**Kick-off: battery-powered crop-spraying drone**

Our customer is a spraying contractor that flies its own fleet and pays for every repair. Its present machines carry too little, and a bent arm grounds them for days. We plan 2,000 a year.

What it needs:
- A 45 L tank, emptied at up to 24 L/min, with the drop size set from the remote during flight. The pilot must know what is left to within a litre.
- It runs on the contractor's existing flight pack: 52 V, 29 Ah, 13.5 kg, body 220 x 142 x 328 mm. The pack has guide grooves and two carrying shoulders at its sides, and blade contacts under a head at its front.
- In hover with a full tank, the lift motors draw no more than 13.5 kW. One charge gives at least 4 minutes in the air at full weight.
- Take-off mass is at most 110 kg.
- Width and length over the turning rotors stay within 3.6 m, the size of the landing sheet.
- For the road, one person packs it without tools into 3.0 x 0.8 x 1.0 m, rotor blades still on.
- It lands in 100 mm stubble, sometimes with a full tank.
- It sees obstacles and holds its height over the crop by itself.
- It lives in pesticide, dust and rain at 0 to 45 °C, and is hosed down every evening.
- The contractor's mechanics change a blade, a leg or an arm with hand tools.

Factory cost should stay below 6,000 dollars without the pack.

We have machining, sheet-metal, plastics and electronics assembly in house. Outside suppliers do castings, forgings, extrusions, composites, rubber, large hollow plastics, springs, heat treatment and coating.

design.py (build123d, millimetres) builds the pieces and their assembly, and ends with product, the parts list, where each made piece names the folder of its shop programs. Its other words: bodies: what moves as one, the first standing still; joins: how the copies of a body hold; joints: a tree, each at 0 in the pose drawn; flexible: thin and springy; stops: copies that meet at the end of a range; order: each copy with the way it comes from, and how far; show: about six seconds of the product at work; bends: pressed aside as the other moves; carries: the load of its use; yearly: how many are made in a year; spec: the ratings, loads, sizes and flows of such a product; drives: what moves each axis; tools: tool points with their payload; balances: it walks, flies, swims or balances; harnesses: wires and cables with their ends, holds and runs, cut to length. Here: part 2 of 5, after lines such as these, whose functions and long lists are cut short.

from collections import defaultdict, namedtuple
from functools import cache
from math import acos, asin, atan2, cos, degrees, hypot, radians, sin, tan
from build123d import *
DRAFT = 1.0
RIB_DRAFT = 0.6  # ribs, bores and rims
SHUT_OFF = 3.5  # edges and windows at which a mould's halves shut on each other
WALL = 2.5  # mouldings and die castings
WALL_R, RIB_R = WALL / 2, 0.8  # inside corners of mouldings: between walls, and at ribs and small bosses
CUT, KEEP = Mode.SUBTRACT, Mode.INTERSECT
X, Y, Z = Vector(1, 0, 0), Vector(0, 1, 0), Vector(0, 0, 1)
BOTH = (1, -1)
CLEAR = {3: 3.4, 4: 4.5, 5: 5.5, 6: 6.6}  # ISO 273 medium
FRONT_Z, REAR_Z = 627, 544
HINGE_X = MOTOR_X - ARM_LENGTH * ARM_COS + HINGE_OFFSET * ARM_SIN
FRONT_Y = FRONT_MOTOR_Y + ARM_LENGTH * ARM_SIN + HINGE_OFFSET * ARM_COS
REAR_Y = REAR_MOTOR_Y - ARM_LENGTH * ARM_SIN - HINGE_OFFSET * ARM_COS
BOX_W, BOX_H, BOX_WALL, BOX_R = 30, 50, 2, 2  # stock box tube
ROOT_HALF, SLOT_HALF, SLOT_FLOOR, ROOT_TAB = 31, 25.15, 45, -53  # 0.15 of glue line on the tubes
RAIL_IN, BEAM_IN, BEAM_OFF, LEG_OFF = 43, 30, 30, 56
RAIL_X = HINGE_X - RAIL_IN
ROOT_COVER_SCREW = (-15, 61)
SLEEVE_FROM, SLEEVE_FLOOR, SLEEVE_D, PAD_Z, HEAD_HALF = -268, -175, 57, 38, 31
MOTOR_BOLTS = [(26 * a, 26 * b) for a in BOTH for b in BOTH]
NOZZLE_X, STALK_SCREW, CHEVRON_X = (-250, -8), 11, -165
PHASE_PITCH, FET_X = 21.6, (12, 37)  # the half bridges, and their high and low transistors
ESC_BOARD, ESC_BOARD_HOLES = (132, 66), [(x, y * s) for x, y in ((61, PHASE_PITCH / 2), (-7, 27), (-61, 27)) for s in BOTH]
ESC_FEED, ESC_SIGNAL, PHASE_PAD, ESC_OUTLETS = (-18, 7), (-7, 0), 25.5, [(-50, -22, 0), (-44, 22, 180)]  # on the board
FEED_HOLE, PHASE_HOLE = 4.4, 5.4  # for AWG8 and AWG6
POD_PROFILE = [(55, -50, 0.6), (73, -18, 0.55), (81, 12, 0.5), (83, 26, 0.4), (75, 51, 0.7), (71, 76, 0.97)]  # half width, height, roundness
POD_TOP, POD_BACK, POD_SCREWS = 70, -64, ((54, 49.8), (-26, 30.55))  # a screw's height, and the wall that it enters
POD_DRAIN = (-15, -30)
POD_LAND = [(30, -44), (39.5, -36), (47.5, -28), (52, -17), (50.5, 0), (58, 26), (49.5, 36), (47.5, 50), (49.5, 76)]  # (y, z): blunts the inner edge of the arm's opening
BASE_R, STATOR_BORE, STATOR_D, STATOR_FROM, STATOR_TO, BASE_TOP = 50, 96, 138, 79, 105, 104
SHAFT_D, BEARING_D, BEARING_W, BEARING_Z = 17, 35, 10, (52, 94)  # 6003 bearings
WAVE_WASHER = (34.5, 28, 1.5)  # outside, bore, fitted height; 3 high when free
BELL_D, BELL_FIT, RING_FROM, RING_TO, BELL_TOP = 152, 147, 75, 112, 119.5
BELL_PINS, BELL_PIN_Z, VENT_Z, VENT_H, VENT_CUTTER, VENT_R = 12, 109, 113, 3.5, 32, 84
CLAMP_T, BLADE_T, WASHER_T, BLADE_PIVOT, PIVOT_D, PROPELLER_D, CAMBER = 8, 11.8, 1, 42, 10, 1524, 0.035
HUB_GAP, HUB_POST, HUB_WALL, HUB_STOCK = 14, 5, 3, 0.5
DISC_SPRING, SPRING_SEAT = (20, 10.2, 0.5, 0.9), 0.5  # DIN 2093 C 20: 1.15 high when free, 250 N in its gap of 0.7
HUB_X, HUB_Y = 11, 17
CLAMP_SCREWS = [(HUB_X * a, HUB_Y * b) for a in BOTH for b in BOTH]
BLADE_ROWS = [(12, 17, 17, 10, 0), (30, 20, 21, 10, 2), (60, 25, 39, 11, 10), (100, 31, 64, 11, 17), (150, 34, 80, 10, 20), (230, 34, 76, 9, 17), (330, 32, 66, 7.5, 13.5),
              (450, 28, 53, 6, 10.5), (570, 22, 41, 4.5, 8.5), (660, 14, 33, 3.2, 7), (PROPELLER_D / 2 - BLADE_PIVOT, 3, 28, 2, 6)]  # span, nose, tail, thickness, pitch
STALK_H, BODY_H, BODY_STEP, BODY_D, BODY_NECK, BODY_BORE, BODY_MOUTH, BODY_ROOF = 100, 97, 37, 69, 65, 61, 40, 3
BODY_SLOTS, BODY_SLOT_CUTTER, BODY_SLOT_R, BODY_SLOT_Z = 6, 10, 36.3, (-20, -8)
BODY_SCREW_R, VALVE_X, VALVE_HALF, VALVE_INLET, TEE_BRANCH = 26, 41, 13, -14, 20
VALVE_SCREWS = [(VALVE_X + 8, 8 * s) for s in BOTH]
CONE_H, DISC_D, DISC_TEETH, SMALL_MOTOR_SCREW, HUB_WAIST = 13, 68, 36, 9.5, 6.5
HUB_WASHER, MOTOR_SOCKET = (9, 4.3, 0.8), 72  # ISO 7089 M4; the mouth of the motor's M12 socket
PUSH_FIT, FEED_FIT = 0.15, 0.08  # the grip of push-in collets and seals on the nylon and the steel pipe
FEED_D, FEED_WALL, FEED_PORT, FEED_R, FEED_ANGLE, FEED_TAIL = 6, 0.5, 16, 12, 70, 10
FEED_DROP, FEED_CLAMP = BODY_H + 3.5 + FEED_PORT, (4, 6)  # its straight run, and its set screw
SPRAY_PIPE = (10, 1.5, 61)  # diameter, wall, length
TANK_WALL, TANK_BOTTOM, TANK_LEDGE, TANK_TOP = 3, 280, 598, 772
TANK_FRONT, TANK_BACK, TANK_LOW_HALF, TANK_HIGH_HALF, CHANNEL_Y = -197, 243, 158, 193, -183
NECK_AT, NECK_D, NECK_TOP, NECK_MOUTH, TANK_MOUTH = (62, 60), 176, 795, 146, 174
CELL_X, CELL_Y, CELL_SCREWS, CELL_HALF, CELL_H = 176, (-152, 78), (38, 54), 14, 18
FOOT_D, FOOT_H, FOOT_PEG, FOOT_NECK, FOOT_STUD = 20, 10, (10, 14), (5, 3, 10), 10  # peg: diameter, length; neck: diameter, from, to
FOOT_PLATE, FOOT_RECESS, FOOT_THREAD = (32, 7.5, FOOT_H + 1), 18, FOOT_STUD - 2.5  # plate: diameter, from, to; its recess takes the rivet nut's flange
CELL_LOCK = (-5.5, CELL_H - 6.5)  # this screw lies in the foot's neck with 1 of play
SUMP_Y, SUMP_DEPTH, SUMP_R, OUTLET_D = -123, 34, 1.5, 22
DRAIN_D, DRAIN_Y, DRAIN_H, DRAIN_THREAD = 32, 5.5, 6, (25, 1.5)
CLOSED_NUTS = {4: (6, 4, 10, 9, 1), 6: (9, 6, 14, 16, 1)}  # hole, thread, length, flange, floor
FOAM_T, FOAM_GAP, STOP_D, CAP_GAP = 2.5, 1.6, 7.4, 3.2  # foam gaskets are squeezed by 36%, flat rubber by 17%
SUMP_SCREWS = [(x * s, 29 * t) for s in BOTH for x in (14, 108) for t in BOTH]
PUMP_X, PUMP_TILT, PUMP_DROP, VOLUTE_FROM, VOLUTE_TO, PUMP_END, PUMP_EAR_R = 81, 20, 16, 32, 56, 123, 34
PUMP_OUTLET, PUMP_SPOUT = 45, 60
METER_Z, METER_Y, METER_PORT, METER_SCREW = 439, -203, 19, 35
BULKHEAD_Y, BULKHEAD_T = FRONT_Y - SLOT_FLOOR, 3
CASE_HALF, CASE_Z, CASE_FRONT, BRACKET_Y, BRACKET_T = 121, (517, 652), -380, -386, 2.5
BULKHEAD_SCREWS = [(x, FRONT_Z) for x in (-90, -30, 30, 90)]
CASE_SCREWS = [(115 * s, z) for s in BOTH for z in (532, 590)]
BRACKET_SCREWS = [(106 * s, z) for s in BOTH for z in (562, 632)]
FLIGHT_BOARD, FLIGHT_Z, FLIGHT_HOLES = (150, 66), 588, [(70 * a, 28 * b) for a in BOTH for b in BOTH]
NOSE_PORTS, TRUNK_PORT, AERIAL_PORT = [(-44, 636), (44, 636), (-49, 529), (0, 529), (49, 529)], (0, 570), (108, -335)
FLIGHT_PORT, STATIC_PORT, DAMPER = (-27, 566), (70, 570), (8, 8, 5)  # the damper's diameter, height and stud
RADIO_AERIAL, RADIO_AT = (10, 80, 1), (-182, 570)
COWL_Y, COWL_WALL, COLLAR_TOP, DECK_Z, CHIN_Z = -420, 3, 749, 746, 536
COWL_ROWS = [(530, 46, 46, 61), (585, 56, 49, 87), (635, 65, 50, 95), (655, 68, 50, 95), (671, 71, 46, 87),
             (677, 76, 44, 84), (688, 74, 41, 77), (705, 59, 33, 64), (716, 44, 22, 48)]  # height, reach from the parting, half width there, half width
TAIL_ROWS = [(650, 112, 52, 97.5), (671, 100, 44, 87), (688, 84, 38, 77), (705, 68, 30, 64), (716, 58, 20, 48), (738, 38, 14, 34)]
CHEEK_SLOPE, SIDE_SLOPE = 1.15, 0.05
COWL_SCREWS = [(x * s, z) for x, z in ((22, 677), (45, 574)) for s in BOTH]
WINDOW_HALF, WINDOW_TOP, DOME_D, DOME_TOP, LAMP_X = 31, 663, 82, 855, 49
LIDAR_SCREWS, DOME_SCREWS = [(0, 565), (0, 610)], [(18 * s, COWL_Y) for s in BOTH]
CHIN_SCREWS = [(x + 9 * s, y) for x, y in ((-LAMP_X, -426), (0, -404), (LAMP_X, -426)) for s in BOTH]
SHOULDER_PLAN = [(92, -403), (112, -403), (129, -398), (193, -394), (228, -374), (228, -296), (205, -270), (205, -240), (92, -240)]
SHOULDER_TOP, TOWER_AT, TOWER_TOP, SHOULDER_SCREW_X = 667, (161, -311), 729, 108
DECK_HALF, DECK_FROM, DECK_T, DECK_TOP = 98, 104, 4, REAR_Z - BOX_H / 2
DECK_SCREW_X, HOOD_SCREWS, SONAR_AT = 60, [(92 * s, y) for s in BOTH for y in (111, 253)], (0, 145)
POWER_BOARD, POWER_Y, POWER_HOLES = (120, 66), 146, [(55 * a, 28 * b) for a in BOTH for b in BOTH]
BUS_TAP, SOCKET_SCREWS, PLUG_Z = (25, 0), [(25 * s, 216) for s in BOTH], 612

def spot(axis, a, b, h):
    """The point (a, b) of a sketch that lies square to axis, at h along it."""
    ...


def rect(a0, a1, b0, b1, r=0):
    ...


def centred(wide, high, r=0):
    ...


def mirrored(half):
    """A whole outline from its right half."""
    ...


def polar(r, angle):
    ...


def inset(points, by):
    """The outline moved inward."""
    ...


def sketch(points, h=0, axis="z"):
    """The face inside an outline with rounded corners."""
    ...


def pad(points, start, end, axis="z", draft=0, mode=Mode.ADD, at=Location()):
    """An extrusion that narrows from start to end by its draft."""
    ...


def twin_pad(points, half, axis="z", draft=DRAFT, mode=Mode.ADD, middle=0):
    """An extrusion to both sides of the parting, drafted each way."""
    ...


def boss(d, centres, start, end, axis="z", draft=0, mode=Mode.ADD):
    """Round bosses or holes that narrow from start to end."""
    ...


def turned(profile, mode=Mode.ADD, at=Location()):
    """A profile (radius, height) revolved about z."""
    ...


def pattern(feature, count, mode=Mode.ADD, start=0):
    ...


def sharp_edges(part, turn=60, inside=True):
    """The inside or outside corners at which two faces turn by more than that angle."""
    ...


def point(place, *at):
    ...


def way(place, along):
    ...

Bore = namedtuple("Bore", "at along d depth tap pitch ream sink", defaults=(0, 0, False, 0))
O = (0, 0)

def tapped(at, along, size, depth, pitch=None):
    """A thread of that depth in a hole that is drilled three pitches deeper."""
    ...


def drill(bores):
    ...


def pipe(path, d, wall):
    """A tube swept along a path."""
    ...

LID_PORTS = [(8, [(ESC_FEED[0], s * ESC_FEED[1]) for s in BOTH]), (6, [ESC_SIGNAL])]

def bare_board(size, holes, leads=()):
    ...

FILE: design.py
@cache
def make_controller_board():
    return bare_board(ESC_BOARD, ESC_BOARD_HOLES, [(FEED_HOLE, LID_PORTS[0][1]), (PHASE_HOLE, [(PHASE_PAD, k * PHASE_PITCH) for k in (-1, 0, 1)])])


@cache
def make_flight_board():
    return bare_board(FLIGHT_BOARD, FLIGHT_HOLES)


@cache
def make_power_board():
    return bare_board(POWER_BOARD, POWER_HOLES)


@cache
def pod_body(wall):
    """Eight facets that are sharpest at the widest level and blend into a circle under the motor."""
    profile = inset([(0, POD_PROFILE[0][1]), *(row[:2] for row in POD_PROFILE), (0, POD_PROFILE[-1][1])], wall)[1:-1]
    with BuildPart() as pod:
        loft([sketch([(*polar(r / cos(radians(22.5)), 45 * k - 90), r * row[2]) for k in range(8)], z) for (r, z, _), row in zip(profile, POD_PROFILE)], ruled=True)
        split(bisect_by=Plane((0, 0, POD_PROFILE[0][1] + 0.2 + wall), z_dir=(0, -tan(radians(DRAFT)), 1)))
    return pod.part


def pod_reliefs():
    """The opening for the nozzle or lamp below, and the land along the arm's opening."""
    with BuildPart() as reliefs:
        pad([(-100, -90), (41.5, -90), (41.5, -36, 4), (-100, -36)], 0, 31, "y", SHUT_OFF)
        pad([(0, POD_LAND[0][1]), *POD_LAND, (0, POD_LAND[-1][1])], -70, -45, "x")
    return reliefs.part


@cache
def make_pod_shell(hand):
    with BuildPart() as wells:
        for z, seat in POD_SCREWS:
            boss(13, (0, z), seat, 90, "y", -RIB_DRAFT)
        add(pod_body(WALL / 2), mode=KEEP)
    with BuildPart() as shell:
        add(pod_body(0))
        add(pod_body(WALL), mode=CUT)
        split(bisect_by=Plane.XZ, keep=Keep.BOTTOM)
        add(wells.part)
        fillet(sharp_edges(shell.part, 50), WALL_R)
        # Open to the motor above and to the arm behind
        pad([(130, POD_TOP), (-52, POD_TOP), (POD_BACK, 36), (-61, 0), (-49, -28), (-49, -90), (-130, -90), (-130, 110), (130, 110)], 0, 120, "y", -RIB_DRAFT, CUT)
        add(pod_reliefs(), mode=CUT)
        for z, seat in POD_SCREWS:
            boss(8.6, (0, z), seat + WALL, 95, "y", -RIB_DRAFT, CUT)
            boss(CLEAR[4], (0, z), seat, seat + WALL, "y", mode=CUT)
        boss(4.5, POD_DRAIN, 55, 75, "y", -DRAFT, CUT)
        if hand < 0:
            mirror(about=Plane.XZ, mode=Mode.REPLACE)
    return shell.part


# Motor and propeller

BASE_BORES = [tapped((0, s * BASE_R, POD_SCREWS[0][0]), -Y * s, 4, 9) for s in BOTH] + [tapped((*at, PAD_Z), Z, 5, 18) for at in MOTOR_BOLTS]
BEARING_FIT, BEARING_SLIDE = BEARING_D - 0.02, BEARING_D + 0.02  # N7 below; G6 above, where the ring floats on a wave washer
BASE_WAIST = 78  # where the two cores of the bearing tube meet


@cache
def make_motor_base(cast=False):
    """A cup that carries the stator outside and both bearings in its middle"""
    seat, low, high = BEARING_D / 2 - 0.5, BEARING_Z[0] + BEARING_W, BEARING_Z[1] - WAVE_WASHER[2]
    with BuildPart() as base:
        turned([(seat, PAD_Z), (BASE_R, PAD_Z), (BASE_R - 0.6, STATOR_FROM + 0.5), (48.8, STATOR_FROM + 0.5), (48.4, BASE_TOP), (45.4, BASE_TOP), (44.6, PAD_Z + 4, 1.5), (22, PAD_Z + 4, 1.5),
                (21, BASE_TOP), (seat, BASE_TOP), (seat - 0.3, high + 0.5), (15.8, high + 0.5), (15.4, BASE_WAIST), (15.8, low - 0.5), (seat - 0.5, low - 0.5)])
        for angle in (0, 180, 70, 110, 250, 290):
            pad(rect(20, 46.5, -1.8, 1.8), PAD_Z + 3, 75, draft=RIB_DRAFT, at=Rot(0, 0, angle))
        boss(10, MOTOR_BOLTS, PAD_Z + 3, PAD_Z + 15, draft=2)
        boss(3, MOTOR_BOLTS, PAD_Z, PAD_Z + 15, draft=-2, mode=CUT)
        boss(6, [polar(39, a) for a in (20, 90, 160, 200, 270, 340)], PAD_Z, PAD_Z + 5, draft=-2, mode=CUT)  # drains
        if not cast:
            turned(rect(STATOR_BORE / 2, 55, STATOR_FROM, BASE_TOP), CUT)
            boss(BEARING_FIT, O, PAD_Z, low, mode=CUT)
            boss(BEARING_SLIDE, O, BASE_TOP, high, mode=CUT)
            boss(BEARING_D + 1, O, PAD_Z, PAD_Z + 1, draft=45, mode=CUT)
            boss(BEARING_D + 1, O, BASE_TOP, BASE_TOP - 1, draft=45, mode=CUT)
            drill(BASE_BORES)
    return base.part


SHAFT_HEAD, SHAFT_TOP, SHAFT_FIT = (22, 4), BELL_TOP - 0.5, SHAFT_D + 0.01  # k5
SHAFT_BORES = [tapped((0, 0, SHAFT_TOP), -Z, 8, 17)]


@cache
def make_motor_shaft():
    """Its head carries the lift into the lower bearing"""
    r, foot = SHAFT_FIT / 2, BEARING_Z[0] - SHAFT_HEAD[1]
    with BuildPart() as shaft:
        turned([(0, foot), (SHAFT_HEAD[0] / 2, foot), (SHAFT_HEAD[0] / 2, BEARING_Z[0]), (r, BEARING_Z[0]), (r, SHAFT_TOP - 0.8), (r - 0.8, SHAFT_TOP), (0, SHAFT_TOP)])
        drill(SHAFT_BORES)
    return shaft.part


PIN_ANGLES = [360 * (k + 0.5) / BELL_PINS for k in range(BELL_PINS)]
PIN_BORES = [Bore((*polar(BELL_D / 2, a), BELL_PIN_Z), Vector(polar(-1, a)), 3, 8) for a in PIN_ANGLES]
BLADE_PIVOTS = [(s * BLADE_PIVOT, 0) for s in BOTH]
BELL_BORES = [*PIN_BORES, *[tapped((*at, BELL_TOP), -Z, 8, 16) for at in BLADE_PIVOTS], *[tapped((*at, BELL_TOP), -Z, 5, 15) for at in CLAMP_SCREWS]]
BELL_SKIRT, BELL_ROOF = 106, BELL_TOP - 3
BELL_WEB = (8.5, 4)  # thickness at the hub and at a boss


@cache
def make_motor_bell(cast=False):
    """Webs as deep as the hub carry the propeller's bending from its six bosses into the shaft."""
    root, tip = (t / 2 for t in BELL_WEB)
    with BuildPart() as bell:
        turned([(7.6, BASE_TOP - 0.5), (11, BASE_TOP - 0.5), (11.2, BELL_SKIRT), (13, BELL_SKIRT), (13.4, BELL_ROOF), (70, BELL_ROOF), (70.4, BELL_SKIRT), (73.9, BELL_SKIRT),
                (74.1, RING_TO - 0.4), (BELL_D / 2, RING_TO - 0.4), (74.5, BELL_TOP, 1.5), (8, BELL_TOP)])
        boss(15, BLADE_PIVOTS, BELL_ROOF + 1, BELL_SKIRT, draft=2)
        boss(10, CLAMP_SCREWS, BELL_ROOF + 1, BELL_SKIRT, draft=2)
        for x, y in BLADE_PIVOTS + CLAMP_SCREWS:
            pad([(10, -root), (hypot(x, y), -tip), (hypot(x, y), tip), (10, root)], BELL_ROOF + 1, BELL_SKIRT, draft=2, at=Rot(0, 0, degrees(atan2(y, x))))
        fillet([e for e in sharp_edges(bell.part, 20) if e.center().Z > BELL_SKIRT + 1 and e.length < BELL_D], WALL_R)
        turned([(26, BELL_SKIRT), (BASE_R, BELL_SKIRT), (BASE_R, BELL_SKIRT + 1), (32, BELL_SKIRT + 1)], CUT)  # clears the stator
        pattern(pad(rect(12, 71, -1.5, 1.5), BELL_ROOF + 1, 111.5, draft=3, mode=Mode.PRIVATE), 6)
        boss(6, BLADE_PIVOTS, BELL_TOP, BELL_SKIRT + 1, draft=2, mode=CUT)
        boss(3.6, CLAMP_SCREWS, BELL_TOP, BELL_SKIRT, draft=2, mode=CUT)
        if not cast:
            turned(rect(BELL_FIT / 2, 80, BASE_TOP, RING_TO), CUT)
            boss(30, O, BASE_TOP - 1, BASE_TOP, mode=CUT)
            boss(SHAFT_D - 0.02, O, BASE_TOP, BELL_TOP, mode=CUT)
            boss(VENT_CUTTER, [polar(VENT_R, 360 * k / BELL_PINS) for k in range(BELL_PINS)], VENT_Z, VENT_Z + VENT_H, mode=CUT)
            drill(BELL_BORES)
    return bell.part


@cache
def make_rotor_ring():
    with BuildPart() as ring:
        turned(rect(BELL_FIT / 2 + 0.06, BELL_D / 2, RING_FROM, RING_TO))
        drill(PIN_BORES)
    return ring.part


@cache
def make_stator():
    with BuildPart() as stator:
        turned(rect(STATOR_BORE / 2 + 0.03, STATOR_D / 2, STATOR_FROM, STATOR_TO))
        pattern(pad(rect(-3.8, 3.8, STATOR_FROM - 7, STATOR_TO + 5), 54, 67.5, "x", mode=Mode.PRIVATE), 36)
    return stator.part


@cache
def make_magnet_ring():
    with BuildPart() as magnets:
        turned(rect(STATOR_D / 2 + 0.6, BELL_FIT / 2 - 0.03, STATOR_FROM, STATOR_TO))
    return magnets.part


CLAMP_OUTLINE, CLAMP_HOLES = mirrored([(20, -24, 10), (BLADE_PIVOT + 21, -19, 17), (BLADE_PIVOT + 21, 19, 17), (20, 24, 10)]), [(25, [O])]
CLAMP_BORES = [*[Bore((*at, 0), Z, PIVOT_D + 0.1, CLAMP_T + 5, ream=True) for at in BLADE_PIVOTS], *[Bore((*at, 0), Z, CLEAR[5], CLAMP_T + 3) for at in CLAMP_SCREWS]]


@cache
def make_hub_block(cast=False):
    """Its faced ends keep the clamps apart and set the blades' end play; its corners stop the blades."""
    a, b, half = HUB_X + HUB_POST, HUB_Y + HUB_POST, HUB_GAP / 2 + (HUB_STOCK if cast else 0)
    with BuildPart() as block:
        twin_pad(rect(-a, a, -b, b, HUB_POST), half)
        twin_pad(mirrored([(2, HUB_WALL - b, 2), (a - HUB_WALL, -7, 2), (a - HUB_WALL, 7, 2), (2, b - HUB_WALL, 2)]), half, draft=-2, mode=CUT)
        for s in BOTH:
            boss(CLEAR[5], CLAMP_SCREWS, 0, s * half, draft=-2, mode=CUT)
    return block.part


def make_disc_spring():
    outside, bore, thick, high = DISC_SPRING
    with BuildPart() as spring:
        turned([(outside / 2, 0), (outside / 2, thick), (bore / 2, high), (bore / 2, high - thick)])
    return spring.part


def make_blade_clamp():
    """Two of these, faced to thickness, stand apart on the hub block, with the blades and their washers between them."""
    with BuildPart() as clamp:
        plate(CLAMP_OUTLINE, CLAMP_HOLES, 0, CLAMP_T)
        drill(CLAMP_BORES)
    return clamp.part


def aerofoil(span, nose, tail, thick, pitch):
    upper = [(1, 0.06), (0.7, 0.42), (0.35, 0.56), (0.1, 0.36), (0, -0.05), (0.1, -0.36), (0.35, -0.44), (0.7, -0.24), (1, -0.06)]
    place = Pos(span, 0, 0.015 * max(span - 100, 0)) * Rot(pitch, 0, 0)
    arch = 4 * CAMBER * (nose + tail) * min(max(span - 60, 0) / 90, 1)
    line = [point(place, 0, nose - f * (nose + tail), t * thick + arch * f * (1 - f)) for f, t in upper]
    return Face(Wire([Edge.make_spline(line, parameters=[0, 3, 6.5, 9.2, 11, 12.8, 15.5, 19, 22]), Edge.make_line(line[-1], line[0])]))


@cache
def make_blade(hand):
    with BuildPart() as blade:
        loft([aerofoil(*row) for row in BLADE_ROWS])
        boss(44, O, -BLADE_T / 2, BLADE_T / 2)
        boss(PIVOT_D + 0.1, O, -BLADE_T / 2, BLADE_T / 2, mode=CUT)
        boss(21, O, BLADE_T / 2 - SPRING_SEAT, BLADE_T / 2, mode=CUT)
        if hand < 0:
            mirror(about=Plane.XZ, mode=Mode.REPLACE)
    return blade.part


# Atomiser

BODY_SCREWS = [polar(BODY_SCREW_R, 45 + 90 * k) for k in range(4)]
STALK_PORT = -45  # the motor's leads enter here
STALK_BORES = [Bore((0, 25, STALK_PORT), -Y, 8, 53), *[Bore((VALVE_X + 8, 17, z), -Y, CLEAR[3], 6) for z in (-58, -86)]]


@cache
def make_nozzle_stalk(cast=False):
    shelf = 3.5 - STALK_H
    with BuildPart() as stalk:
        turned([(0, 0), (21, 0, 2), (22.6, shelf, 2), (33, shelf), (33.2, -STALK_H), (0, -STALK_H)])
        pad(rect(20, VALVE_X + 16, -18, 18, 2), -STALK_H, shelf, draft=DRAFT)
        pad(rect(13, VALVE_X + 15, VALVE_HALF + RIB_R, 17, 1.2), shelf, -32, draft=RIB_DRAFT)  # shields the valve
        at_shield, *bosses = [turned([(0, shelf), (4.6, shelf), (4.4, shelf + 12, 1), (0, shelf + 12)], Mode.PRIVATE, Pos(*at)) for at in BODY_SCREWS]
        add(bosses)
        gusset = loft([sketch(rect(21, 31, -1.2, 1.2), shelf), sketch(rect(21.1, 23.1, -0.8, 0.8), shelf + 25)], ruled=True, mode=Mode.PRIVATE)
        add([Rot(0, 0, a) * gusset for a in (75, 105, 165, 195, 255, 285)])
        fillet(sharp_edges(stalk.part, 20).filter_by_position(Axis.Z, shelf - 1, 0), RIB_R)
        add(at_shield)
        turned([(0, -STALK_H), (20.2, -STALK_H), (18.5, -3, WALL_R), (0, -3)], CUT)
        boss(CLEAR[5], [(STALK_SCREW * s, 0) for s in BOTH], 0, -3, mode=CUT)
        boss(CLEAR[3], VALVE_SCREWS, -STALK_H, shelf, draft=-DRAFT, mode=CUT)
        boss(FEED_D + 1, (VALVE_X, 0), -STALK_H, shelf, draft=-DRAFT, mode=CUT)
        boss(2.35, BODY_SCREWS, -STALK_H, 12.5 - STALK_H, draft=RIB_DRAFT, mode=CUT)
        if not cast:
            drill(STALK_BORES)
    return stalk.part


CONE_SCREW_ANGLES = (60, 180, 300)
WAIST_BORES = [tapped((*polar(BODY_D / 2, 60 * k), -BODY_STEP - 3.5), Vector(polar(-1, 60 * k)), 3, 6) for k in range(BODY_SLOTS)]
BODY_BORES = [*[Bore((*at, 0), -Z, 3.2, BODY_ROOF + 2) for at in BODY_SCREWS], *[tapped((*polar(BODY_D / 2, a), 5 - BODY_H), Vector(polar(-1, a)), 3, 6) for a in CONE_SCREW_ANGLES],
              *WAIST_BORES]
CONE_EAR = VALVE_X + FEED_D / 2 + FEED_CLAMP[1]
CONE_BORES = [Bore((*polar(BODY_BORE / 2, a), 5), Vector(polar(-1, a)), 3.2, 6) for a in CONE_SCREW_ANGLES] + [tapped((CONE_EAR, 0, 6), -X, FEED_CLAMP[0], 8)]


@cache
def make_nozzle_body():
    with BuildPart() as body:
        turned([(BODY_MOUTH / 2, 0), (BODY_NECK / 2, 0), (BODY_NECK / 2, 2 - BODY_STEP), (BODY_D / 2, -BODY_STEP), (BODY_D / 2, -BODY_H), (BODY_BORE / 2 + 0.5, -BODY_H),
                (BODY_BORE / 2, 0.5 - BODY_H), (BODY_BORE / 2, -BODY_ROOF), (BODY_MOUTH / 2, -BODY_ROOF)])
        boss(BODY_SLOT_CUTTER, [polar(BODY_SLOT_R, 360 * k / BODY_SLOTS) for k in range(BODY_SLOTS)], *BODY_SLOT_Z, mode=CUT)
        drill(BODY_BORES)
    return body.part


@cache
def make_nozzle_cone(cast=False):
    """Closes the body, carries the motor and leads its heat out. A set screw in its ear holds the feed pipe's height, and the fork below aims it."""
    with BuildPart() as cone:
        turned([(4, -CONE_H), (17, -CONE_H), (33.8, -3), (34, 0), (30.4, 0), (30.1, 10), (27.4, 10), (27, -3.8, 1.5), (16, WALL - CONE_H), (4.1, WALL - CONE_H)])
        pad([(35.2, -6), (CONE_EAR, -6, 3), (CONE_EAR, 6, 3), (35.2, 6)], 0, 12, draft=DRAFT)
        for s in BOTH:
            pad(rect(28, VALVE_X + 4, s * (FEED_D / 2 + 0.15), 6 * s), 0, -CONE_H, draft=DRAFT)
        boss(FEED_D + 0.2, (VALVE_X, 0), 0, 12, draft=-RIB_DRAFT, mode=CUT)
        boss(CLEAR[3], [(0, s * SMALL_MOTOR_SCREW) for s in BOTH], -CONE_H, WALL - CONE_H, mode=CUT)
        if not cast:
            drill(CONE_BORES)
    return cone.part


def flatted(d, flat, start, end, mode=Mode.ADD, draft=0):
    """A shaft or a bore with one flat."""
    with BuildPart() as shaft:
        boss(d, O, start, end, draft=draft)
        pad(rect(flat, d, -d, d), start, end, draft=-draft, mode=CUT)
    return add(shaft.part, mode=mode)


def hub_bore():
    """Two core pins meet in the hub's middle, which keeps the bore within 0.1 of the shaft all round."""
    for end in (0, 13):
        flatted(6.04, 2.52, HUB_WAIST, end, CUT, -RIB_DRAFT)


@cache
def make_spray_disc():
    """Vanes fling the liquid against a ring of teeth."""
    with BuildPart() as disc:
        turned([(0, 0), (DISC_D / 2, 0), (DISC_D / 2 - 0.1, 3), (5.6, 3, 1), (5.3, 13), (0, 13)])
        pattern(pad(rect(31, 33.6, -1.9, 1.9), 3, 8, draft=2, mode=Mode.PRIVATE), DISC_TEETH)
        pattern(pad(rect(10, 28, -0.7, 0.7), 3, 4.5, draft=3, mode=Mode.PRIVATE), 12)
        hub_bore()
    return disc.part


@cache
def make_feed_pipe():
    knee = Vector(0, 0, -FEED_DROP - FEED_R * tan(radians(FEED_ANGLE / 2)))
    with BuildLine() as centre:
        FilletPolyline((0, 0, 0), knee, knee + spot("y", *polar(FEED_TAIL - knee.Z - FEED_DROP, -90 - FEED_ANGLE), 0), radius=FEED_R)
    with BuildPart() as feed:
        pipe(centre.wire(), FEED_D, FEED_WALL)
    return feed.part


@cache
def make_nozzle_motor():
    with BuildPart() as motor:
        turned([(3.05, 0), (13, 0), (13, 10), (21, 12), (21, 62), (6, 62), (6, MOTOR_SOCKET), (0, MOTOR_SOCKET), (0, 50), (3.05, 50)])
        boss(3, [(0, s * SMALL_MOTOR_SCREW) for s in BOTH], 0, 8, mode=CUT)
    return motor.part


@cache
def make_small_rotor(neck):
    """Output of a nozzle or pump motor: a collar, a flatted seat 13 long, and an M4 end."""
    with BuildPart() as rotor:
        boss(6, O, 49.9, -neck)
        boss(7.6, O, -0.1, -neck)
        flatted(6, 2.5, -neck, -neck - 12.8)
        boss(4, O, -neck, -neck - 21)
    return rotor.part


@cache
def make_valve():
    """Solenoid valve, standing on z = 0: push-in inlet toward +x, push-in outlet below."""
    inlet = STALK_H - 3.5 + VALVE_INLET
    with BuildPart() as valve:
        pad(rect(-VALVE_HALF, VALVE_HALF, -VALVE_HALF, VALVE_HALF, 3), 0, 16)
        boss(25, O, 16, 48)
        boss(13, [(0, 9), (0, 28), (0, 50)], 10, VALVE_HALF + 9, "x")
        pad(rect(-VALVE_HALF, VALVE_HALF, -VALVE_HALF, VALVE_HALF, 3), 48, 62)
        pad(rect(-7, VALVE_HALF, -8, 8, 2), 62, inlet + 8)
        boss(5, O, 0, inlet + 2, mode=CUT)
        boss(FEED_D - FEED_FIT, O, 0, FEED_PORT, mode=CUT)
        boss(7, (0, inlet), -3, VALVE_HALF, "x", mode=CUT)
        boss(SPRAY_PIPE[0] - PUSH_FIT, (0, inlet), VALVE_HALF - 8, VALVE_HALF, "x", mode=CUT)
        boss(3, [(x - VALVE_X, y) for x, y in VALVE_SCREWS], 0, 8, mode=CUT)
    return valve.part


@cache
def make_hose_tee():
    with BuildPart() as tee:
        boss(16, O, -22, 22, "x")
        boss(17, O, 0, TEE_BRANCH)
        boss(7, O, -22, 22, "x", mode=CUT)
        boss(9, O, 0, TEE_BRANCH, mode=CUT)
        for s in BOTH:
            boss(SPRAY_PIPE[0] - PUSH_FIT, O, s * 12, s * 22, "x", mode=CUT)
    return tee.part


@cache
def make_arm_lamp():
    with BuildPart() as lamp:
        pad(rect(-20, 40, -19, 19, 5), 0, -9)
        pad(rect(-17, 37, -16, 16, 3), -3, -9, mode=CUT)
        pad(rect(18, 34, -12, 12, 3), -3, -8)
        boss(CLEAR[5], [(STALK_SCREW * s, 0) for s in BOTH], 0, -3, mode=CUT)
    return lamp.part


# Nose


def cowl_loft(rows, wall, ahead):
    """A body through rows at rising heights, which reaches a little past the parting behind it."""
    levels = []
    for k, (z, reach, front, half) in enumerate(rows):
        a, b = rows[max(k - 1, 0)], rows[min(k + 1, len(rows) - 1)]
        less_y, less_x = (wall * hypot(1, (b[i] - a[i]) / (b[0] - a[0])) for i in (1, 3))
        half, front, reach = half - less_x, front - less_x / 2, reach - less_y
        side = (reach - (half - front) * CHEEK_SLOPE) / (1 - SIDE_SLOPE * CHEEK_SLOPE)
        right = [(half + 6 * SIDE_SLOPE, -6), (half - side * SIDE_SLOPE, side, 14 - wall), (front, reach, 18 - wall)]
        levels.append(sketch([(x, COWL_Y + ahead * y, *r) for x, y, *r in mirrored(right)], z))
    return loft(levels, ruled=True)


@cache
def cowl_body(wall, ahead=-1):
    with BuildPart() as body:
        cowl_loft(COWL_ROWS if ahead < 0 else TAIL_ROWS, wall, ahead)
        turned([(0, 700), (52.5 - wall, 700), (46 - wall, COLLAR_TOP + 4), (0, COLLAR_TOP + 4)], at=Pos(0, COWL_Y) * Rot(0, 0, -90 * ahead))
    return body.part


def cowl_shell(ahead, bottom):
    """The skin on one side of the parting, trimmed with draft at the collar and at its lower edge."""
    add(cowl_body(0, ahead))
    add(cowl_body(COWL_WALL, ahead), mode=CUT)
    pad(rect(-120, 120, bottom, COLLAR_TOP), COWL_Y, COWL_Y + ahead * 130, "y", RIB_DRAFT, KEEP)


COWL_PANEL = [(39, 547), (57, 547), (62, 566), (62, 594), (77, 612), (77, 648), (55, 667), (39, 667)]
COWL_BROW = mirrored([(54, 683, 22), (84, 652), (88, 657), (58, 691, 28)])
COWL_VENT = [(61, 609), (66, 615), (66, 643), (61, 649)]
BRACKET_FACE, PILLAR_LENGTH = BRACKET_Y - BRACKET_T, 70
COWL_POST = BRACKET_FACE - PILLAR_LENGTH
COLLAR_BORES = [Bore(Vector(0, COWL_Y, 724) + out * 49.8, -out, CLEAR[3], 6) for out in (Vector(polar(1, a)) for a in (-8, 188))]


@cache
def make_nose_cowl(cast=False):
    with BuildPart() as panels:
        for s in BOTH:
            pad([(s * x, z) for x, z in COWL_PANEL], COWL_Y - 8, COWL_Y - 90, "y", -DRAFT)
        add(cowl_body(1.2), mode=CUT)
    with BuildPart() as brow:
        pad(COWL_BROW, COWL_Y - 8, COWL_Y - 90, "y", RIB_DRAFT)
        add(cowl_body(-1.2), mode=KEEP)
        add(cowl_body(1.2), mode=CUT)
    with BuildPart() as posts:
        boss(6.6, COWL_SCREWS, COWL_POST, COWL_Y - 90, "y", -RIB_DRAFT)
        add(pad(rect(-100, 100, 540, 700), COWL_Y, COWL_Y - 100, "y", mode=Mode.PRIVATE) - cowl_body(2), mode=CUT)
    with BuildPart() as cowl:
        cowl_shell(-1, 540)
        fillet(sharp_edges(cowl.part, 15).filter_by_position(Axis.Z, COWL_ROWS[-2][0] + 1, COLLAR_TOP), COWL_WALL / 2)  # the collar's foot
        add(posts.part)
        fillet(cowl.edges(Select.NEW), WALL_R)
        add(brow.part)
        add(panels.part, mode=CUT)
        pad(rect(-WINDOW_HALF - 0.3, WINDOW_HALF + 0.3, 520, WINDOW_TOP + 0.3), COWL_Y - 35, COWL_Y - 90, "y", -RIB_DRAFT, CUT)
        for s in BOTH:
            pad([(s * x, z) for x, z in COWL_VENT], COWL_Y - 30, COWL_Y - 90, "y", -DRAFT, CUT)
        for pair_of_posts, depth in ((COWL_SCREWS[:2], 28), (COWL_SCREWS[2:], 9)):
            boss(2.5, pair_of_posts, COWL_POST, COWL_POST - depth, "y", RIB_DRAFT, CUT)
        if not cast:
            drill(COLLAR_BORES)
    return cowl.part


@cache
def make_cowl_tail():
    with BuildPart() as wells:
        boss(12, COWL_SCREWS[:2], BRACKET_Y, COWL_Y + 120, "y", -RIB_DRAFT)
        add(cowl_body(1.5, 1), mode=KEEP)
    with BuildPart() as tail:
        cowl_shell(1, SHOULDER_TOP + 0.5)
        add(wells.part)
        boss(7.6, COWL_SCREWS[:2], BRACKET_Y + WALL, COWL_Y + 120, "y", -RIB_DRAFT, CUT)
        boss(3.2, COWL_SCREWS[:2], BRACKET_Y, BRACKET_Y + WALL, "y", mode=CUT)
    return tail.part


SHOULDER_SCREWS = [((SHOULDER_SCREW_X, FRONT_Y - BEAM_OFF), FRONT_Z + BOX_H / 2), ((HINGE_X + ROOT_COVER_SCREW[0], FRONT_Y - ROOT_COVER_SCREW[1]), FRONT_Z + ROOT_HALF)]


@cache
def shoulder_body(wall, radius=0):
    top = SHOULDER_TOP - wall
    with BuildPart() as body:
        pad(inset(SHOULDER_PLAN, wall + radius - 1.4), 510, top - radius, draft=RIB_DRAFT)
        for a, b in zip(SHOULDER_PLAN[:4], SHOULDER_PLAN[1:5]):
            if a[0] != 112:  # the bevel along the front edge
                out = (Vector(b[1] - a[1], a[0] - b[0]).normalized() + Z).normalized()
                split(bisect_by=Plane(Vector(*a, 648 if a[0] > 112 else 644) - out * (wall + radius), z_dir=-out))
        if radius:
            offset(amount=radius, kind=Kind.ARC)
        turned([(0, top - 1), (29 - wall, top - 1), (28 - wall, 693 - wall, 1.5), (24.5 - wall, 694 - wall, WALL_R), (22.5 - wall, TOWER_TOP - wall, 4 - wall), (0, TOWER_TOP - wall)], at=Pos(*TOWER_AT))
    return body.part


def shoulder_reliefs():
    """Room under the cover for the computer case and the hinge, and its lower edge. Its upright edges lean"""
    with BuildPart() as reliefs:
        pad([(60, -391), (150, -391), (150, -373), (260, -373), (260, -200), (60, -200)], SHOULDER_TOP - WALL, 480, draft=-RIB_DRAFT)
        pad(rect(60, 95, -391, -380), 652, 540, draft=-SHUT_OFF)
        pad([(-420, 620), (-373, SHOULDER_TOP), (-420, SHOULDER_TOP)], 50, 150, "x", mode=CUT)
        pad(rect(149, 262, -400, -353), SHOULDER_TOP, 645, draft=3, mode=CUT)
        pad([(236, -388), (260, -388), (260, -360), (220, -360)], 645, 585, draft=-SHUT_OFF)
        pad([(60, 480), (260, 480), (260, 592), (205, 590), (205 - (590 - 517) * tan(radians(SHUT_OFF)), 517), (172, 517), (116, 546), (60, 546)], -440, -365, "y")
    return reliefs.part


@cache
def make_shoulder_cover(hand):
    """Covers a front corner of the frame; its tower holds a satellite aerial."""
    with BuildPart() as cover:
        add(shoulder_body(0))
        add(shoulder_body(WALL, WALL_R), mode=CUT)
        add(shoulder_reliefs(), mode=CUT)
        for at, seat in SHOULDER_SCREWS:
            boss(13, at, seat, SHOULDER_TOP - 1, draft=-DRAFT)
        fillet(sharp_edges(cover.part, 50).filter_by(lambda edge: edge.length > 2 * WALL), WALL_R)
        for at, seat in SHOULDER_SCREWS:
            boss(8.6, at, seat + WALL, SHOULDER_TOP, draft=-DRAFT, mode=CUT)
            boss(CLEAR[4], at, seat, seat + WALL, mode=CUT)
        if hand < 0:
            mirror(about=Plane.YZ, mode=Mode.REPLACE)
    return cover.part


BULKHEAD_FACE, FLIGHT_Y = BULKHEAD_Y - BULKHEAD_T, CASE_FRONT + 10
CASE_RIM, CASE_PLAN = BULKHEAD_FACE - FOAM_GAP, rect(-CASE_HALF, CASE_HALF, *CASE_Z, 9)
FLIGHT_POSTS = [(x, FLIGHT_Z + z) for x, z in FLIGHT_HOLES]

CASE_BORES = [
    *[tapped((x, BULKHEAD_FACE, z), -Y, 4, 10) for x, z in CASE_SCREWS],
    *[tapped((x, BRACKET_Y, z), Y, 4, 11) for x, z in BRACKET_SCREWS],
    *[tapped((x, FLIGHT_Y, z), -Y, 3, 6) for x, z in FLIGHT_POSTS],
    *[Bore((s * AERIAL_PORT[0], AERIAL_PORT[1], CASE_Z[1]), -Z, 12, 8) for s in BOTH],
]


@cache
def make_computer_case(cast=False):
    with BuildPart() as case:
        pad(CASE_PLAN, CASE_RIM, CASE_FRONT, "y", DRAFT)
        pad(inset(CASE_PLAN, WALL), CASE_RIM, CASE_FRONT + WALL, "y", DRAFT, CUT)
        boss(8, CASE_SCREWS, CASE_RIM, CASE_FRONT + 1, "y", -RIB_DRAFT)
        pad(CASE_PLAN, CASE_RIM, CASE_FRONT, "y", DRAFT, KEEP)
        boss(STOP_D, CASE_SCREWS, CASE_RIM, BULKHEAD_FACE, "y", 3)  # these set the gasket's squeeze
        boss(10, BRACKET_SCREWS, CASE_FRONT, BRACKET_Y, "y", 3)
        boss(2.8, BRACKET_SCREWS, BRACKET_Y, CASE_FRONT + WALL, "y", DRAFT, CUT)
        boss(7, FLIGHT_POSTS, CASE_FRONT + 1, FLIGHT_Y, "y", DRAFT)
        boss(12, NOSE_PORTS, CASE_FRONT, CASE_FRONT + WALL, "y", 3, CUT)
        if not cast:
            drill(CASE_BORES)
    return case.part


BULKHEAD_OUTLINE = rect(-CASE_HALF - 2, CASE_HALF + 2, CASE_Z[0] - 2, CASE_Z[1] + 1, 10)
BULKHEAD_HOLES = [(CLEAR[5], BULKHEAD_SCREWS), (CLEAR[4], CASE_SCREWS), (20, [TRUNK_PORT]), (12, [FLIGHT_PORT, STATIC_PORT])]


def plate(outline, holes, start, end, axis="z"):
    pad(outline, start, end, axis)
    for d, centres in holes:
        boss(d, centres, start, end, axis, mode=CUT)


@cache
def make_bulkhead():
    with BuildPart() as bulkhead:
        plate(BULKHEAD_OUTLINE, BULKHEAD_HOLES, BULKHEAD_Y, BULKHEAD_FACE, "y")
    return bulkhead.part


CASE_MIDDLE = sum(CASE_Z) / 2
CASE_SEAL = [[(x, z - CASE_MIDDLE, *r) for x, z, *r in points] for points in (inset(CASE_PLAN, -1), inset(CASE_PLAN, 13), CASE_SCREWS)]


def foam_gasket(outline, mouth, stops=(), d=STOP_D):
    with BuildPart() as gasket:
        plate(outline, [(d, [at]) for at in stops], 0, FOAM_T)
        pad(mouth, 0, FOAM_T, mode=CUT)
    return gasket.part


@cache
def make_case_gasket():
    return foam_gasket(*CASE_SEAL)


BEND_R, DECK_HALF_W, DECK_END, CHIN_HALF, CHIN_END = 3, 27, -445, 68, -436
BRACKET_WEB = [(CHIN_HALF, CHIN_Z + BEND_R + BRACKET_T), (CHIN_HALF, 552, 2), (113, 552, 4), (113, 642, 4), (70, 650, 4), (54, 692, 4), (DECK_HALF_W, 700, 4), (DECK_HALF_W, DECK_Z - BEND_R - BRACKET_T)]
BRACKET_HOLES = [(CLEAR[4], BRACKET_SCREWS + LIDAR_SCREWS), (3.2, COWL_SCREWS), (12, NOSE_PORTS[:2])]


@cache
def make_sensor_bracket():
    """A web with a deck for the dome above, and a chin for lamps and camera below"""
    start, outer = BRACKET_FACE - BEND_R, BEND_R + BRACKET_T
    with BuildPart() as bracket:
        plate(mirrored(BRACKET_WEB), BRACKET_HOLES, BRACKET_Y, BRACKET_FACE, "y")
        for z, s, half, end in ((DECK_Z, -1, DECK_HALF_W, DECK_END), (CHIN_Z, 1, CHIN_HALF, CHIN_END)):
            pad([(end, z), (BRACKET_Y, z, outer), (BRACKET_Y, z + s * (outer + 1)), (BRACKET_FACE, z + s * (outer + 1)), (BRACKET_FACE, z + s * BRACKET_T, BEND_R), (end, z + s * BRACKET_T)], -half, half, "x")
        boss(CLEAR[4], DOME_SCREWS, DECK_Z, DECK_Z - BRACKET_T, mode=CUT)
        boss(CLEAR[3], CHIN_SCREWS, CHIN_Z, CHIN_Z + BRACKET_T, mode=CUT)
    return bracket.part


@cache
def make_dome_sensor():
    r = DOME_D / 2
    with BuildPart() as dome:
        turned([(0, DECK_Z), (38, DECK_Z), (38, COLLAR_TOP + 0.3), (46, COLLAR_TOP + 0.3), (45, 758, 2), (r, 763, 4), (r, DOME_TOP, r - 0.5), (0, DOME_TOP)], at=Pos(0, COWL_Y))
        for b in COLLAR_BORES:  # lugs for the cowl
            at = Plane((0, COWL_Y, 0), x_dir=-b.along).location
            pad([(31, DECK_Z + 1), (37, DECK_Z + 1), (45.7, 729), (46.9, 719), (37, 719)], -4, 4, "y", at=at)
            add(Solid.make_cylinder(1.5, 11.5, Plane(b.at, z_dir=b.along)), mode=CUT)
        boss(4, DOME_SCREWS, DECK_Z, DECK_Z + 9, mode=CUT)
    return dome.part


@cache
def make_forward_lidar():
    with BuildPart() as lidar:
        pad([(BRACKET_FACE, 546), (-445, 546), (-445, 538), (-469, 538, 1.5), (-491, WINDOW_TOP, 1.5), (BRACKET_FACE, WINDOW_TOP)], -WINDOW_HALF, WINDOW_HALF, "x")
        boss(4, LIDAR_SCREWS, BRACKET_FACE, BRACKET_FACE - 9, "y", mode=CUT)
    return lidar.part


LAMP_LEDS = [(5.5 * a, -21 + 5.5 * b) for a in BOTH for b in BOTH]


@cache
def make_head_lamp():
    with BuildPart() as lamp:
        pad(rect(-17, 17, -41, 0, 5), -16, 14, "y")
        pad(rect(-13, 13, -35, -7, 4), -16, -14, "y", mode=CUT)
        boss(3, [(9 * s, 0) for s in BOTH], 0, -8, mode=CUT)
    return lamp.part


@cache
def make_lamp_lens():
    with BuildPart() as lens:
        boss(12, LAMP_LEDS, -14, -17, "y", 20)
    return lens.part


@cache
def make_camera():
    with BuildPart() as camera:
        pad(rect(-15, 15, -8, 12, 2), 0, -20)
        pad(mirrored([(21, -55, 3), (27, -19, 3)]), -12, 20, "y")
        pad(rect(-17, 17, -49, -26, 3), -12, -10.5, "y", mode=CUT)
        boss(20, (0, -37), -10.5, -15, "y", 10)
        boss(12, (0, -37), -15, -13, "y", 30, CUT)
        boss(3, [(9 * s, 0) for s in BOTH], 0, -8, mode=CUT)
    return camera.part


@cache
def make_aerial():
    with BuildPart() as aerial:
        turned([(0, 0), (14, 0, 2), (15, -42), (0, -42)])
    return aerial.part


@cache
def make_radio_aerial():
    """Stands upright inside a shoulder cover's plastic front, 50 or more from any metal"""
    with BuildPart() as aerial:
        pad(centred(*RADIO_AERIAL[:2], 1), 0, RADIO_AERIAL[2])
    return aerial.part


@cache
def make_damper():
    d, high, stud = DAMPER
    with BuildPart() as damper:
        turned([(0, -stud), (1.5, -stud), (1.5, 0), (d / 2, 0), (d / 2, high), (1.5, high), (1.5, high - stud), (0, high - stud)])
    return damper.part


# Tank and pumps

TANK_LOW_R, TANK_HIGH_R = 22, 10


@cache
def tank_cores():
    """The two blocks that the tank's skin lies round, at the distance of its corner radii."""
    half, front, bottom = TANK_LOW_HALF - TANK_LOW_R, TANK_FRONT + TANK_LOW_R, TANK_BOTTOM + TANK_LOW_R
    with BuildPart() as low:
        pad([(-160, bottom), (-86, bottom), (40, 345), (78, 500), (80, 630), (front + 1, 630), (front + 4, 325)], -half, half, "x")
        pad(mirrored([(117, bottom), (half - 3, 325), (half, 630)]), -200, 100, "y", mode=KEEP)
    half, front, back, ledge, top = TANK_HIGH_HALF - TANK_HIGH_R, TANK_FRONT, TANK_BACK - TANK_HIGH_R, TANK_LEDGE + TANK_HIGH_R, TANK_TOP - TANK_HIGH_R
    with BuildPart() as high:
        pad(mirrored([(half - 36, front), (half, front + 36), (half, back - 30), (half - 30, back)]), ledge, top)
        pad([(front, ledge), (back, ledge), (back, top - 25), (back - 45, top), (-50, top), (front, top - 46)], -half, half, "x", mode=KEEP)
        pad(mirrored([(half, ledge), (half, top - 34), (half - 26, top)]), front, back, "y", mode=KEEP)
    return low.part, high.part


@cache
def tank_body(wall):
    low, high = (offset(core, r - wall, kind=Kind.ARC, mode=Mode.PRIVATE) for core, r in zip(tank_cores(), (TANK_LOW_R, TANK_HIGH_R)))
    with BuildPart() as tank:
        add([low, high])
        if wall:  # the powder rounds the inside of the ledge and of the hollows
            ledge = tank.faces().filter_by(Plane.XY).filter_by_position(Axis.Z, TANK_LEDGE, TANK_LEDGE + 4)[0]
            fillet(ledge.inner_wires()[0].edges(), wall - 0.5)
        hollows = [(mirrored([(42, 270), (42, 492, 12)]), CHANNEL_Y)]  # for the flow meter and its hoses
        hollows += [([(s * x, z, 6) for x, z in ((62, 270), (126, 270), (108, 425), (108, 482), (76, 482), (76, 425))], CHANNEL_Y - 4) for s in BOTH]
        for outline, floor in hollows:
            hollow = pad(inset(outline, -wall * 0.7), floor + wall, TANK_FRONT - 1, "y", -20, Mode.PRIVATE)
            add(hollow.fillet(wall, hollow.edges().group_by(Axis.Y)[-1]) if wall else hollow, mode=CUT)
    return tank.part


TANK_FEET = [(s * CELL_X, y) for s in BOTH for y in CELL_Y]
TANK_NUTS = [  # thread, place, way in
    *[(4, (x, SUMP_Y + y, TANK_BOTTOM), Z) for x, y in SUMP_SCREWS],
    *[(4, (s * METER_SCREW, CHANNEL_Y, METER_Z), Y) for s in BOTH],
    *[(6, (*at, TANK_LEDGE), Z) for at in TANK_FEET],
]
TANK_BORES = [Bore((0, SUMP_Y + DRAIN_Y, TANK_BOTTOM), Z, OUTLET_D, 16), *[Bore(at, along, CLOSED_NUTS[size][0], 8) for size, at, along in TANK_NUTS]]


@cache
def make_tank():
    with BuildPart() as tank:
        add(tank_body(0))
        add(tank_body(TANK_WALL), mode=CUT)
        boss(TANK_MOUTH, NECK_AT, TANK_TOP, TANK_TOP - 6, mode=CUT)
        drill(TANK_BORES)
    return tank.part


FOOT_BORES = [Bore((0, FOOT_D / 2, FOOT_PLATE[1] / 2), -Y, 4, FOOT_D + 3)]  # for a tommy bar


@cache
def make_tank_foot():
    """Stands on a weighing cell, with its peg in the cell's hole; its plate carries the ledge close to the tank's side wall"""
    (peg, length), (neck, start, end), (wide, under, face), top = FOOT_PEG, FOOT_NECK, FOOT_PLATE, FOOT_H + FOOT_STUD
    with BuildPart() as foot:
        turned([(0, -length), (peg / 2 - 1.5, -length), (peg / 2, 1.5 - length), (peg / 2, 0), (FOOT_D / 2, 0), (FOOT_D / 2, under), (wide / 2, under), (wide / 2, face),
                (FOOT_RECESS / 2, face), (FOOT_RECESS / 2, FOOT_H), (3, FOOT_H), (3, top), (0, top)])
        turned(rect(neck / 2, peg / 2, -end, -start), CUT)
        drill(FOOT_BORES)
    return foot.part


@cache
def make_filler_sieve():
    """Its frame, without the mesh in the windows"""
    r = NECK_MOUTH / 2 - 0.5
    with BuildPart() as sieve:
        turned([(0, -50), (r - 8, -50), (r, 0), (r + 4.5, 0), (r + 4.5, 1.5), (r - 1.3, 1.5), (r - 9.3, -48.5), (0, -48.5)])
        pattern(pad(rect(-20, 20, -43, -7), 50, 80, "x", mode=Mode.PRIVATE), 8, CUT)
        boss(36, [polar(40, 60 * k) for k in range(6)], -50, -48, mode=CUT)
    return sieve.part


CAP_SKIRT, CAP_PITCH = 19, 3  # threads


@cache
def make_filler_neck(cast=False):
    """Spin-welded onto the tank by its flange."""
    r, shoulder = NECK_D / 2, TANK_TOP + 3
    with BuildPart() as neck:
        tongue = [(r - 3.65, TANK_TOP - 3), (TANK_MOUTH / 2 - 0.3, TANK_TOP - 3), (TANK_MOUTH / 2 - 0.1, TANK_TOP)]
        turned([*tongue, (r + 6, TANK_TOP), (r + 5.9, shoulder), (r + 0.5, shoulder), (r + 0.25, NECK_TOP), (NECK_MOUTH / 2, NECK_TOP), (NECK_MOUTH / 2, NECK_TOP - 3), (r - 3.95, NECK_TOP - 3)])
        if not cast:
            turned(rect(r, r + 1, shoulder, NECK_TOP), CUT)
    return neck.part


@cache
def make_tank_cap(cast=False):
    with BuildPart() as cap:
        turned([(NECK_D / 2 - 1.65, -CAP_SKIRT), (97, -CAP_SKIRT), (96.8, 3 - CAP_SKIRT), (90.8, 3 - CAP_SKIRT), (90.5, 3, 3), (52, 3), (44, 10), (6, 10), (6.1, 7), (43, 7), (51, 0), (NECK_D / 2 - 1.85, 0)])
        for turn in (-7, 0, 7):  # grips
            pattern(pad(rect(89.5, 96.5, -1.5, 1.5), 2 - CAP_SKIRT, 2, draft=DRAFT, mode=Mode.PRIVATE), 8, start=turn)
            pattern(pad(rect(66, 89.5, -1.1, 1.1), 1.5, 8, draft=DRAFT, mode=Mode.PRIVATE), 8, start=turn)
        if not cast:
            boss(NECK_D, O, 0, -CAP_SKIRT, mode=CUT)
    return cap.part


@cache
def make_vent_valve():
    with BuildPart() as vent:
        turned([(0, -7), (5.4, -7), (6.5, -3.05), (5.95, -3.05), (5.95, 0), (13, 0), (13, 4, 2), (0, 4)])
    return vent.part


SUMP_OUTLINE = rect(-117, 117, -36, 36, 6)
SUMP_MOUTH = rect(-98, 98, -21, 21, 3)
SUMP_FACE = Pos(0, -24 + PUMP_DROP * tan(radians(PUMP_TILT)), -PUMP_DROP) * Rot(90 + PUMP_TILT, 0, 0)  # z runs along the pumps
SUMP_BORES = [*[Bore(point(SUMP_FACE, s * PUMP_X, 0, 0), way(SUMP_FACE, -Z), 20.5, 10) for s in BOTH], tapped((0, DRAIN_Y, -SUMP_DEPTH - DRAIN_H), Z, DRAIN_THREAD[0], 13, DRAIN_THREAD[1])]
SUMP_STOP = FOAM_GAP - 1  # on the flanges of the tank's nuts


def sump_trough(wall):
    front = -24 + wall / cos(radians(PUMP_TILT))
    floor = rect(wall - 100, 100 - wall, front + (SUMP_DEPTH - wall) * tan(radians(PUMP_TILT)), 23 - wall, 5 - wall)
    return [sketch(rect(wall - 101, 101 - wall, front, 24 - wall, 5 - wall)), sketch(floor, wall - SUMP_DEPTH)]


@cache
def make_sump(cast=False):
    with BuildPart() as sump:
        pad(SUMP_OUTLINE, 0, -3, draft=2)
        loft(sump_trough(0), ruled=True)
        loft(sump_trough(3), ruled=True, mode=CUT)
        fillet(sharp_edges(sump.part), SUMP_R)
        boss(DRAIN_D, (0, DRAIN_Y), -SUMP_DEPTH, -SUMP_DEPTH - DRAIN_H, draft=DRAFT)
        fillet(sharp_edges(sump.part), RIB_R)
        boss(DRAIN_D - 9, (0, DRAIN_Y), 3 - SUMP_DEPTH, -SUMP_DEPTH - DRAIN_H, draft=DRAFT, mode=CUT)
        boss(STOP_D, SUMP_SCREWS, 0, SUMP_STOP, draft=3)  # these set the gasket's squeeze
        for end in (SUMP_STOP, -3):
            boss(CLEAR[4], SUMP_SCREWS, 0, end, draft=-DRAFT, mode=CUT)
        if not cast:
            drill(SUMP_BORES)
    return sump.part


@cache
def make_sump_gasket():
    return foam_gasket(SUMP_OUTLINE, SUMP_MOUTH, SUMP_SCREWS, CLOSED_NUTS[4][3])


@cache
def make_strainer():
    """Screws out from below, and so drains the tank. Its top stands in the tank's outlet. Without the mesh in its windows"""
    r, top = OUTLET_D / 2 - 0.1, 1 + DRAIN_H + SUMP_DEPTH + FOAM_GAP + TANK_WALL
    with BuildPart() as strainer:
        turned([(0, -2), (DRAIN_D / 2, -2), (DRAIN_D / 2, 0), (DRAIN_THREAD[0] / 2, 0), (DRAIN_THREAD[0] / 2, 9), (r, 9), (r, top), (r - 1.4, top), (r - 1.4, 2), (0, 2)])
        pad(hexagon(24), -2, -8)
        pattern(pad(rect(-6, 6, 11, top - 6), 0, 12, "x", mode=Mode.PRIVATE), 4, CUT)
    return strainer.part


PUMP_EARS = [polar(PUMP_EAR_R, 45 + 90 * k) for k in range(4)]


def barb(root, tip):
    """Profile of a spigot for a 13 mm hose."""
    return [(6.7, root), (6.7, tip - 4.3), (7.2, tip - 4), (6.3, tip), (0, tip)]


def volute_spout():
    with BuildPart() as spout:
        boss(9.4, (0, PUMP_OUTLET), PUMP_SPOUT + 1, 22, "x", RIB_DRAFT)
    return spout.part


def volute_room():
    with BuildPart() as room:
        turned([(0, -3), (7, -3), (7.1, 2), (9.8, 7), (10.2, VOLUTE_FROM + 3), (26.2, VOLUTE_FROM + 3, 2), (26.6, VOLUTE_TO), (0, VOLUTE_TO)])
    return room.part


@cache
def make_pump_volute():
    """The inlet neck is spin-welded into the sump's wall, and stopped at its angle; the outlet points along x."""
    with BuildPart() as volute:
        turned([(0, -3), (10.2, -3), (10.25, 0), (12.4, 0), (12.9, VOLUTE_FROM, 1.5), (29.3, VOLUTE_FROM, 3), (29.6, PUMP_OUTLET), (0, PUMP_OUTLET)], at=Rot(0, 0, 135))
        with BuildSketch(Plane.XY.offset(PUMP_OUTLET)) as rim:
            Circle(29.6)
            ear = sketch([(27, -1.6), (PUMP_EAR_R + 3.6, -4.5, 3), (PUMP_EAR_R + 3.6, 4.5, 3), (27, 1.6)])
            add([Rot(0, 0, angle) * ear for angle in range(45, 360, 90)])
            fillet(rim.vertices().filter_by(lambda corner: hypot(corner.X, corner.Y) < 30 and abs(corner.Y) > 1), WALL_R)
        extrude(amount=VOLUTE_TO - PUMP_OUTLET, taper=DRAFT)
        turned([(0, 25), (8, 25), (8, PUMP_SPOUT - 14), *barb(PUMP_SPOUT - 13.5, PUMP_SPOUT)], at=Pos(0, 0, PUMP_OUTLET) * Rot(0, 90, 0))
        add([volute_room(), volute_spout()], mode=CUT)
        boss(2.35, PUMP_EARS, VOLUTE_TO, PUMP_OUTLET, draft=RIB_DRAFT, mode=CUT)
    return volute.part


@cache
def make_impeller():
    """Six swept vanes on a back plate"""
    with BuildPart() as impeller:
        turned([(0, 0), (23, 0), (22.9, 2.5), (5.6, 2.5, 1), (5.3, 13), (0, 13)])
        pattern(pad([(8, 2.2), (8.6, 0), (16, -1.4, 10), (21, -6.2), (21.8, -4), (17, 0.8, 12)], 2.5, 19.7, draft=RIB_DRAFT, mode=Mode.PRIVATE), 6)
        hub_bore()
    return impeller.part


@cache
def make_pump_motor():
    length = PUMP_END - VOLUTE_TO - 1
    with BuildPart() as motor:
        turned([(3.05, 0), (31, 0), (31, 5), (29, 7), (29, length - 14), (31, length - 12), (31, length, 2), (0, length), (0, 50), (3.05, 50)])
        boss(8, PUMP_EARS, 0, 3)
        boss(6, [polar(31, 90 * k + 20) for k in range(4)], length - 12, length - 2)
        pattern(pad(rect(28, 32.5, -1, 1), 20, length - 3, mode=Mode.PRIVATE), 12)
        boss(3.2, PUMP_EARS, 0, 3, mode=CUT)
    return motor.part


SUMP_AT = Pos(0, SUMP_Y, TANK_BOTTOM - FOAM_GAP)


def pump_place(s):
    return SUMP_AT * SUMP_FACE * Pos(s * PUMP_X, 0, 0) * Rot(0, 0, 90 + 45 * s)


@cache
def make_pump_hose(s):
    """From a pump's outlet up to the flow meter, with a clamp collar at each end."""
    out, start = way(pump_place(s), X), point(pump_place(s), PUMP_SPOUT - 13, 0, PUMP_OUTLET)
    end = Vector(s * METER_PORT, METER_Y, METER_Z - 22)
    with BuildLine() as centre:
        lead, tail = Line(start, start + out * 16), Line(end - Z * 50, end)
        Spline(lead @ 1, tail @ 0, tangents=(out, Z))
    with BuildPart() as hose:
        pipe(centre.wire(), 17, 2)
        for mouth in (Plane(start, z_dir=out), Plane(end, z_dir=-Z)):
            turned([(7.5, 0.5), (11.5, 0.5, 1), (11.5, 15, 1), (7.5, 15)], at=mouth.location)
    return hose.part


@cache
def make_flow_meter():
    ports = [(s * METER_PORT, METER_Y) for s in BOTH]
    with BuildPart() as meter:
        pad(rect(-30, 30, METER_Z - 22, METER_Z + 22, 4), CHANNEL_Y - 1, -222, "y")
        pad(rect(-40, 40, METER_Z - 9, METER_Z + 9, 4), CHANNEL_Y - 1, CHANNEL_Y - 4, "y")
        boss(5, [(24 * a, METER_Z + 16 * b) for a in BOTH for b in BOTH], -222, -223.5, "y")
        for x, y in ports:
            pad([(x + a, y + b) for a, b in (polar(13, 45 * k + 22.5) for k in range(8))], METER_Z + 22, METER_Z + 48)
            turned([(0, 0), *barb(0, 16)], at=Pos(x, y, METER_Z - 22) * Rot(180, 0, 0))
        boss(9, ports, METER_Z - 38, METER_Z + 48, mode=CUT)
        boss(CLEAR[4], [(s * METER_SCREW, METER_Z) for s in BOTH], CHANNEL_Y, CHANNEL_Y - 4, "y", mode=CUT)
    return meter.part


@cache
def make_load_cell(s):
    """A bending beam, bolted at one end, with a hole for the tank's foot at the other."""
    with BuildPart() as cell:
        pad([(-12, 3), (28, 3), (28, 0), (62, 0), (62, CELL_H), (-12, CELL_H)], -CELL_HALF, CELL_HALF, "x")
        boss(9, [(14, 10.5), (21, 10.5)], -CELL_HALF, CELL_HALF, "x", mode=CUT)
        boss(FOOT_PEG[0] + 1.5, (s * (RAIL_X - CELL_X), 0), 0, CELL_H, mode=CUT)
        boss(5, CELL_LOCK, -CELL_HALF, CELL_HALF, "x", mode=CUT)
        boss(CLEAR[5], [(0, y) for y in CELL_SCREWS], 0, CELL_H, mode=CUT)
    return cell.part


# Supply

DECK_OUTLINE = rect(-DECK_HALF, DECK_HALF, DECK_FROM, REAR_Y + SLOT_FLOOR - 1, 6)
DECK_SCREWS = [(x, REAR_Y + BEAM_OFF) for x in (-DECK_SCREW_X, 0, DECK_SCREW_X)]
POWER_POSTS = [(x, POWER_Y + y) for x, y in POWER_HOLES]
SONAR_SCREWS = [(SONAR_AT[0] + 18 * s, SONAR_AT[1]) for s in BOTH]
DECK_HOLES = [(CLEAR[5], DECK_SCREWS + SOCKET_SCREWS)]
DECK_BORES = [tapped((*at, DECK_TOP), -Z, 4, 7) for at in HOOD_SCREWS] + [Bore((*at, DECK_TOP), -Z, CLEAR[3], 7) for at in POWER_POSTS + SONAR_SCREWS]


@cache
def make_power_deck():
    with BuildPart() as deck:
        plate(DECK_OUTLINE, DECK_HOLES, DECK_TOP - DECK_T, DECK_TOP)
        drill(DECK_BORES)
    return deck.part
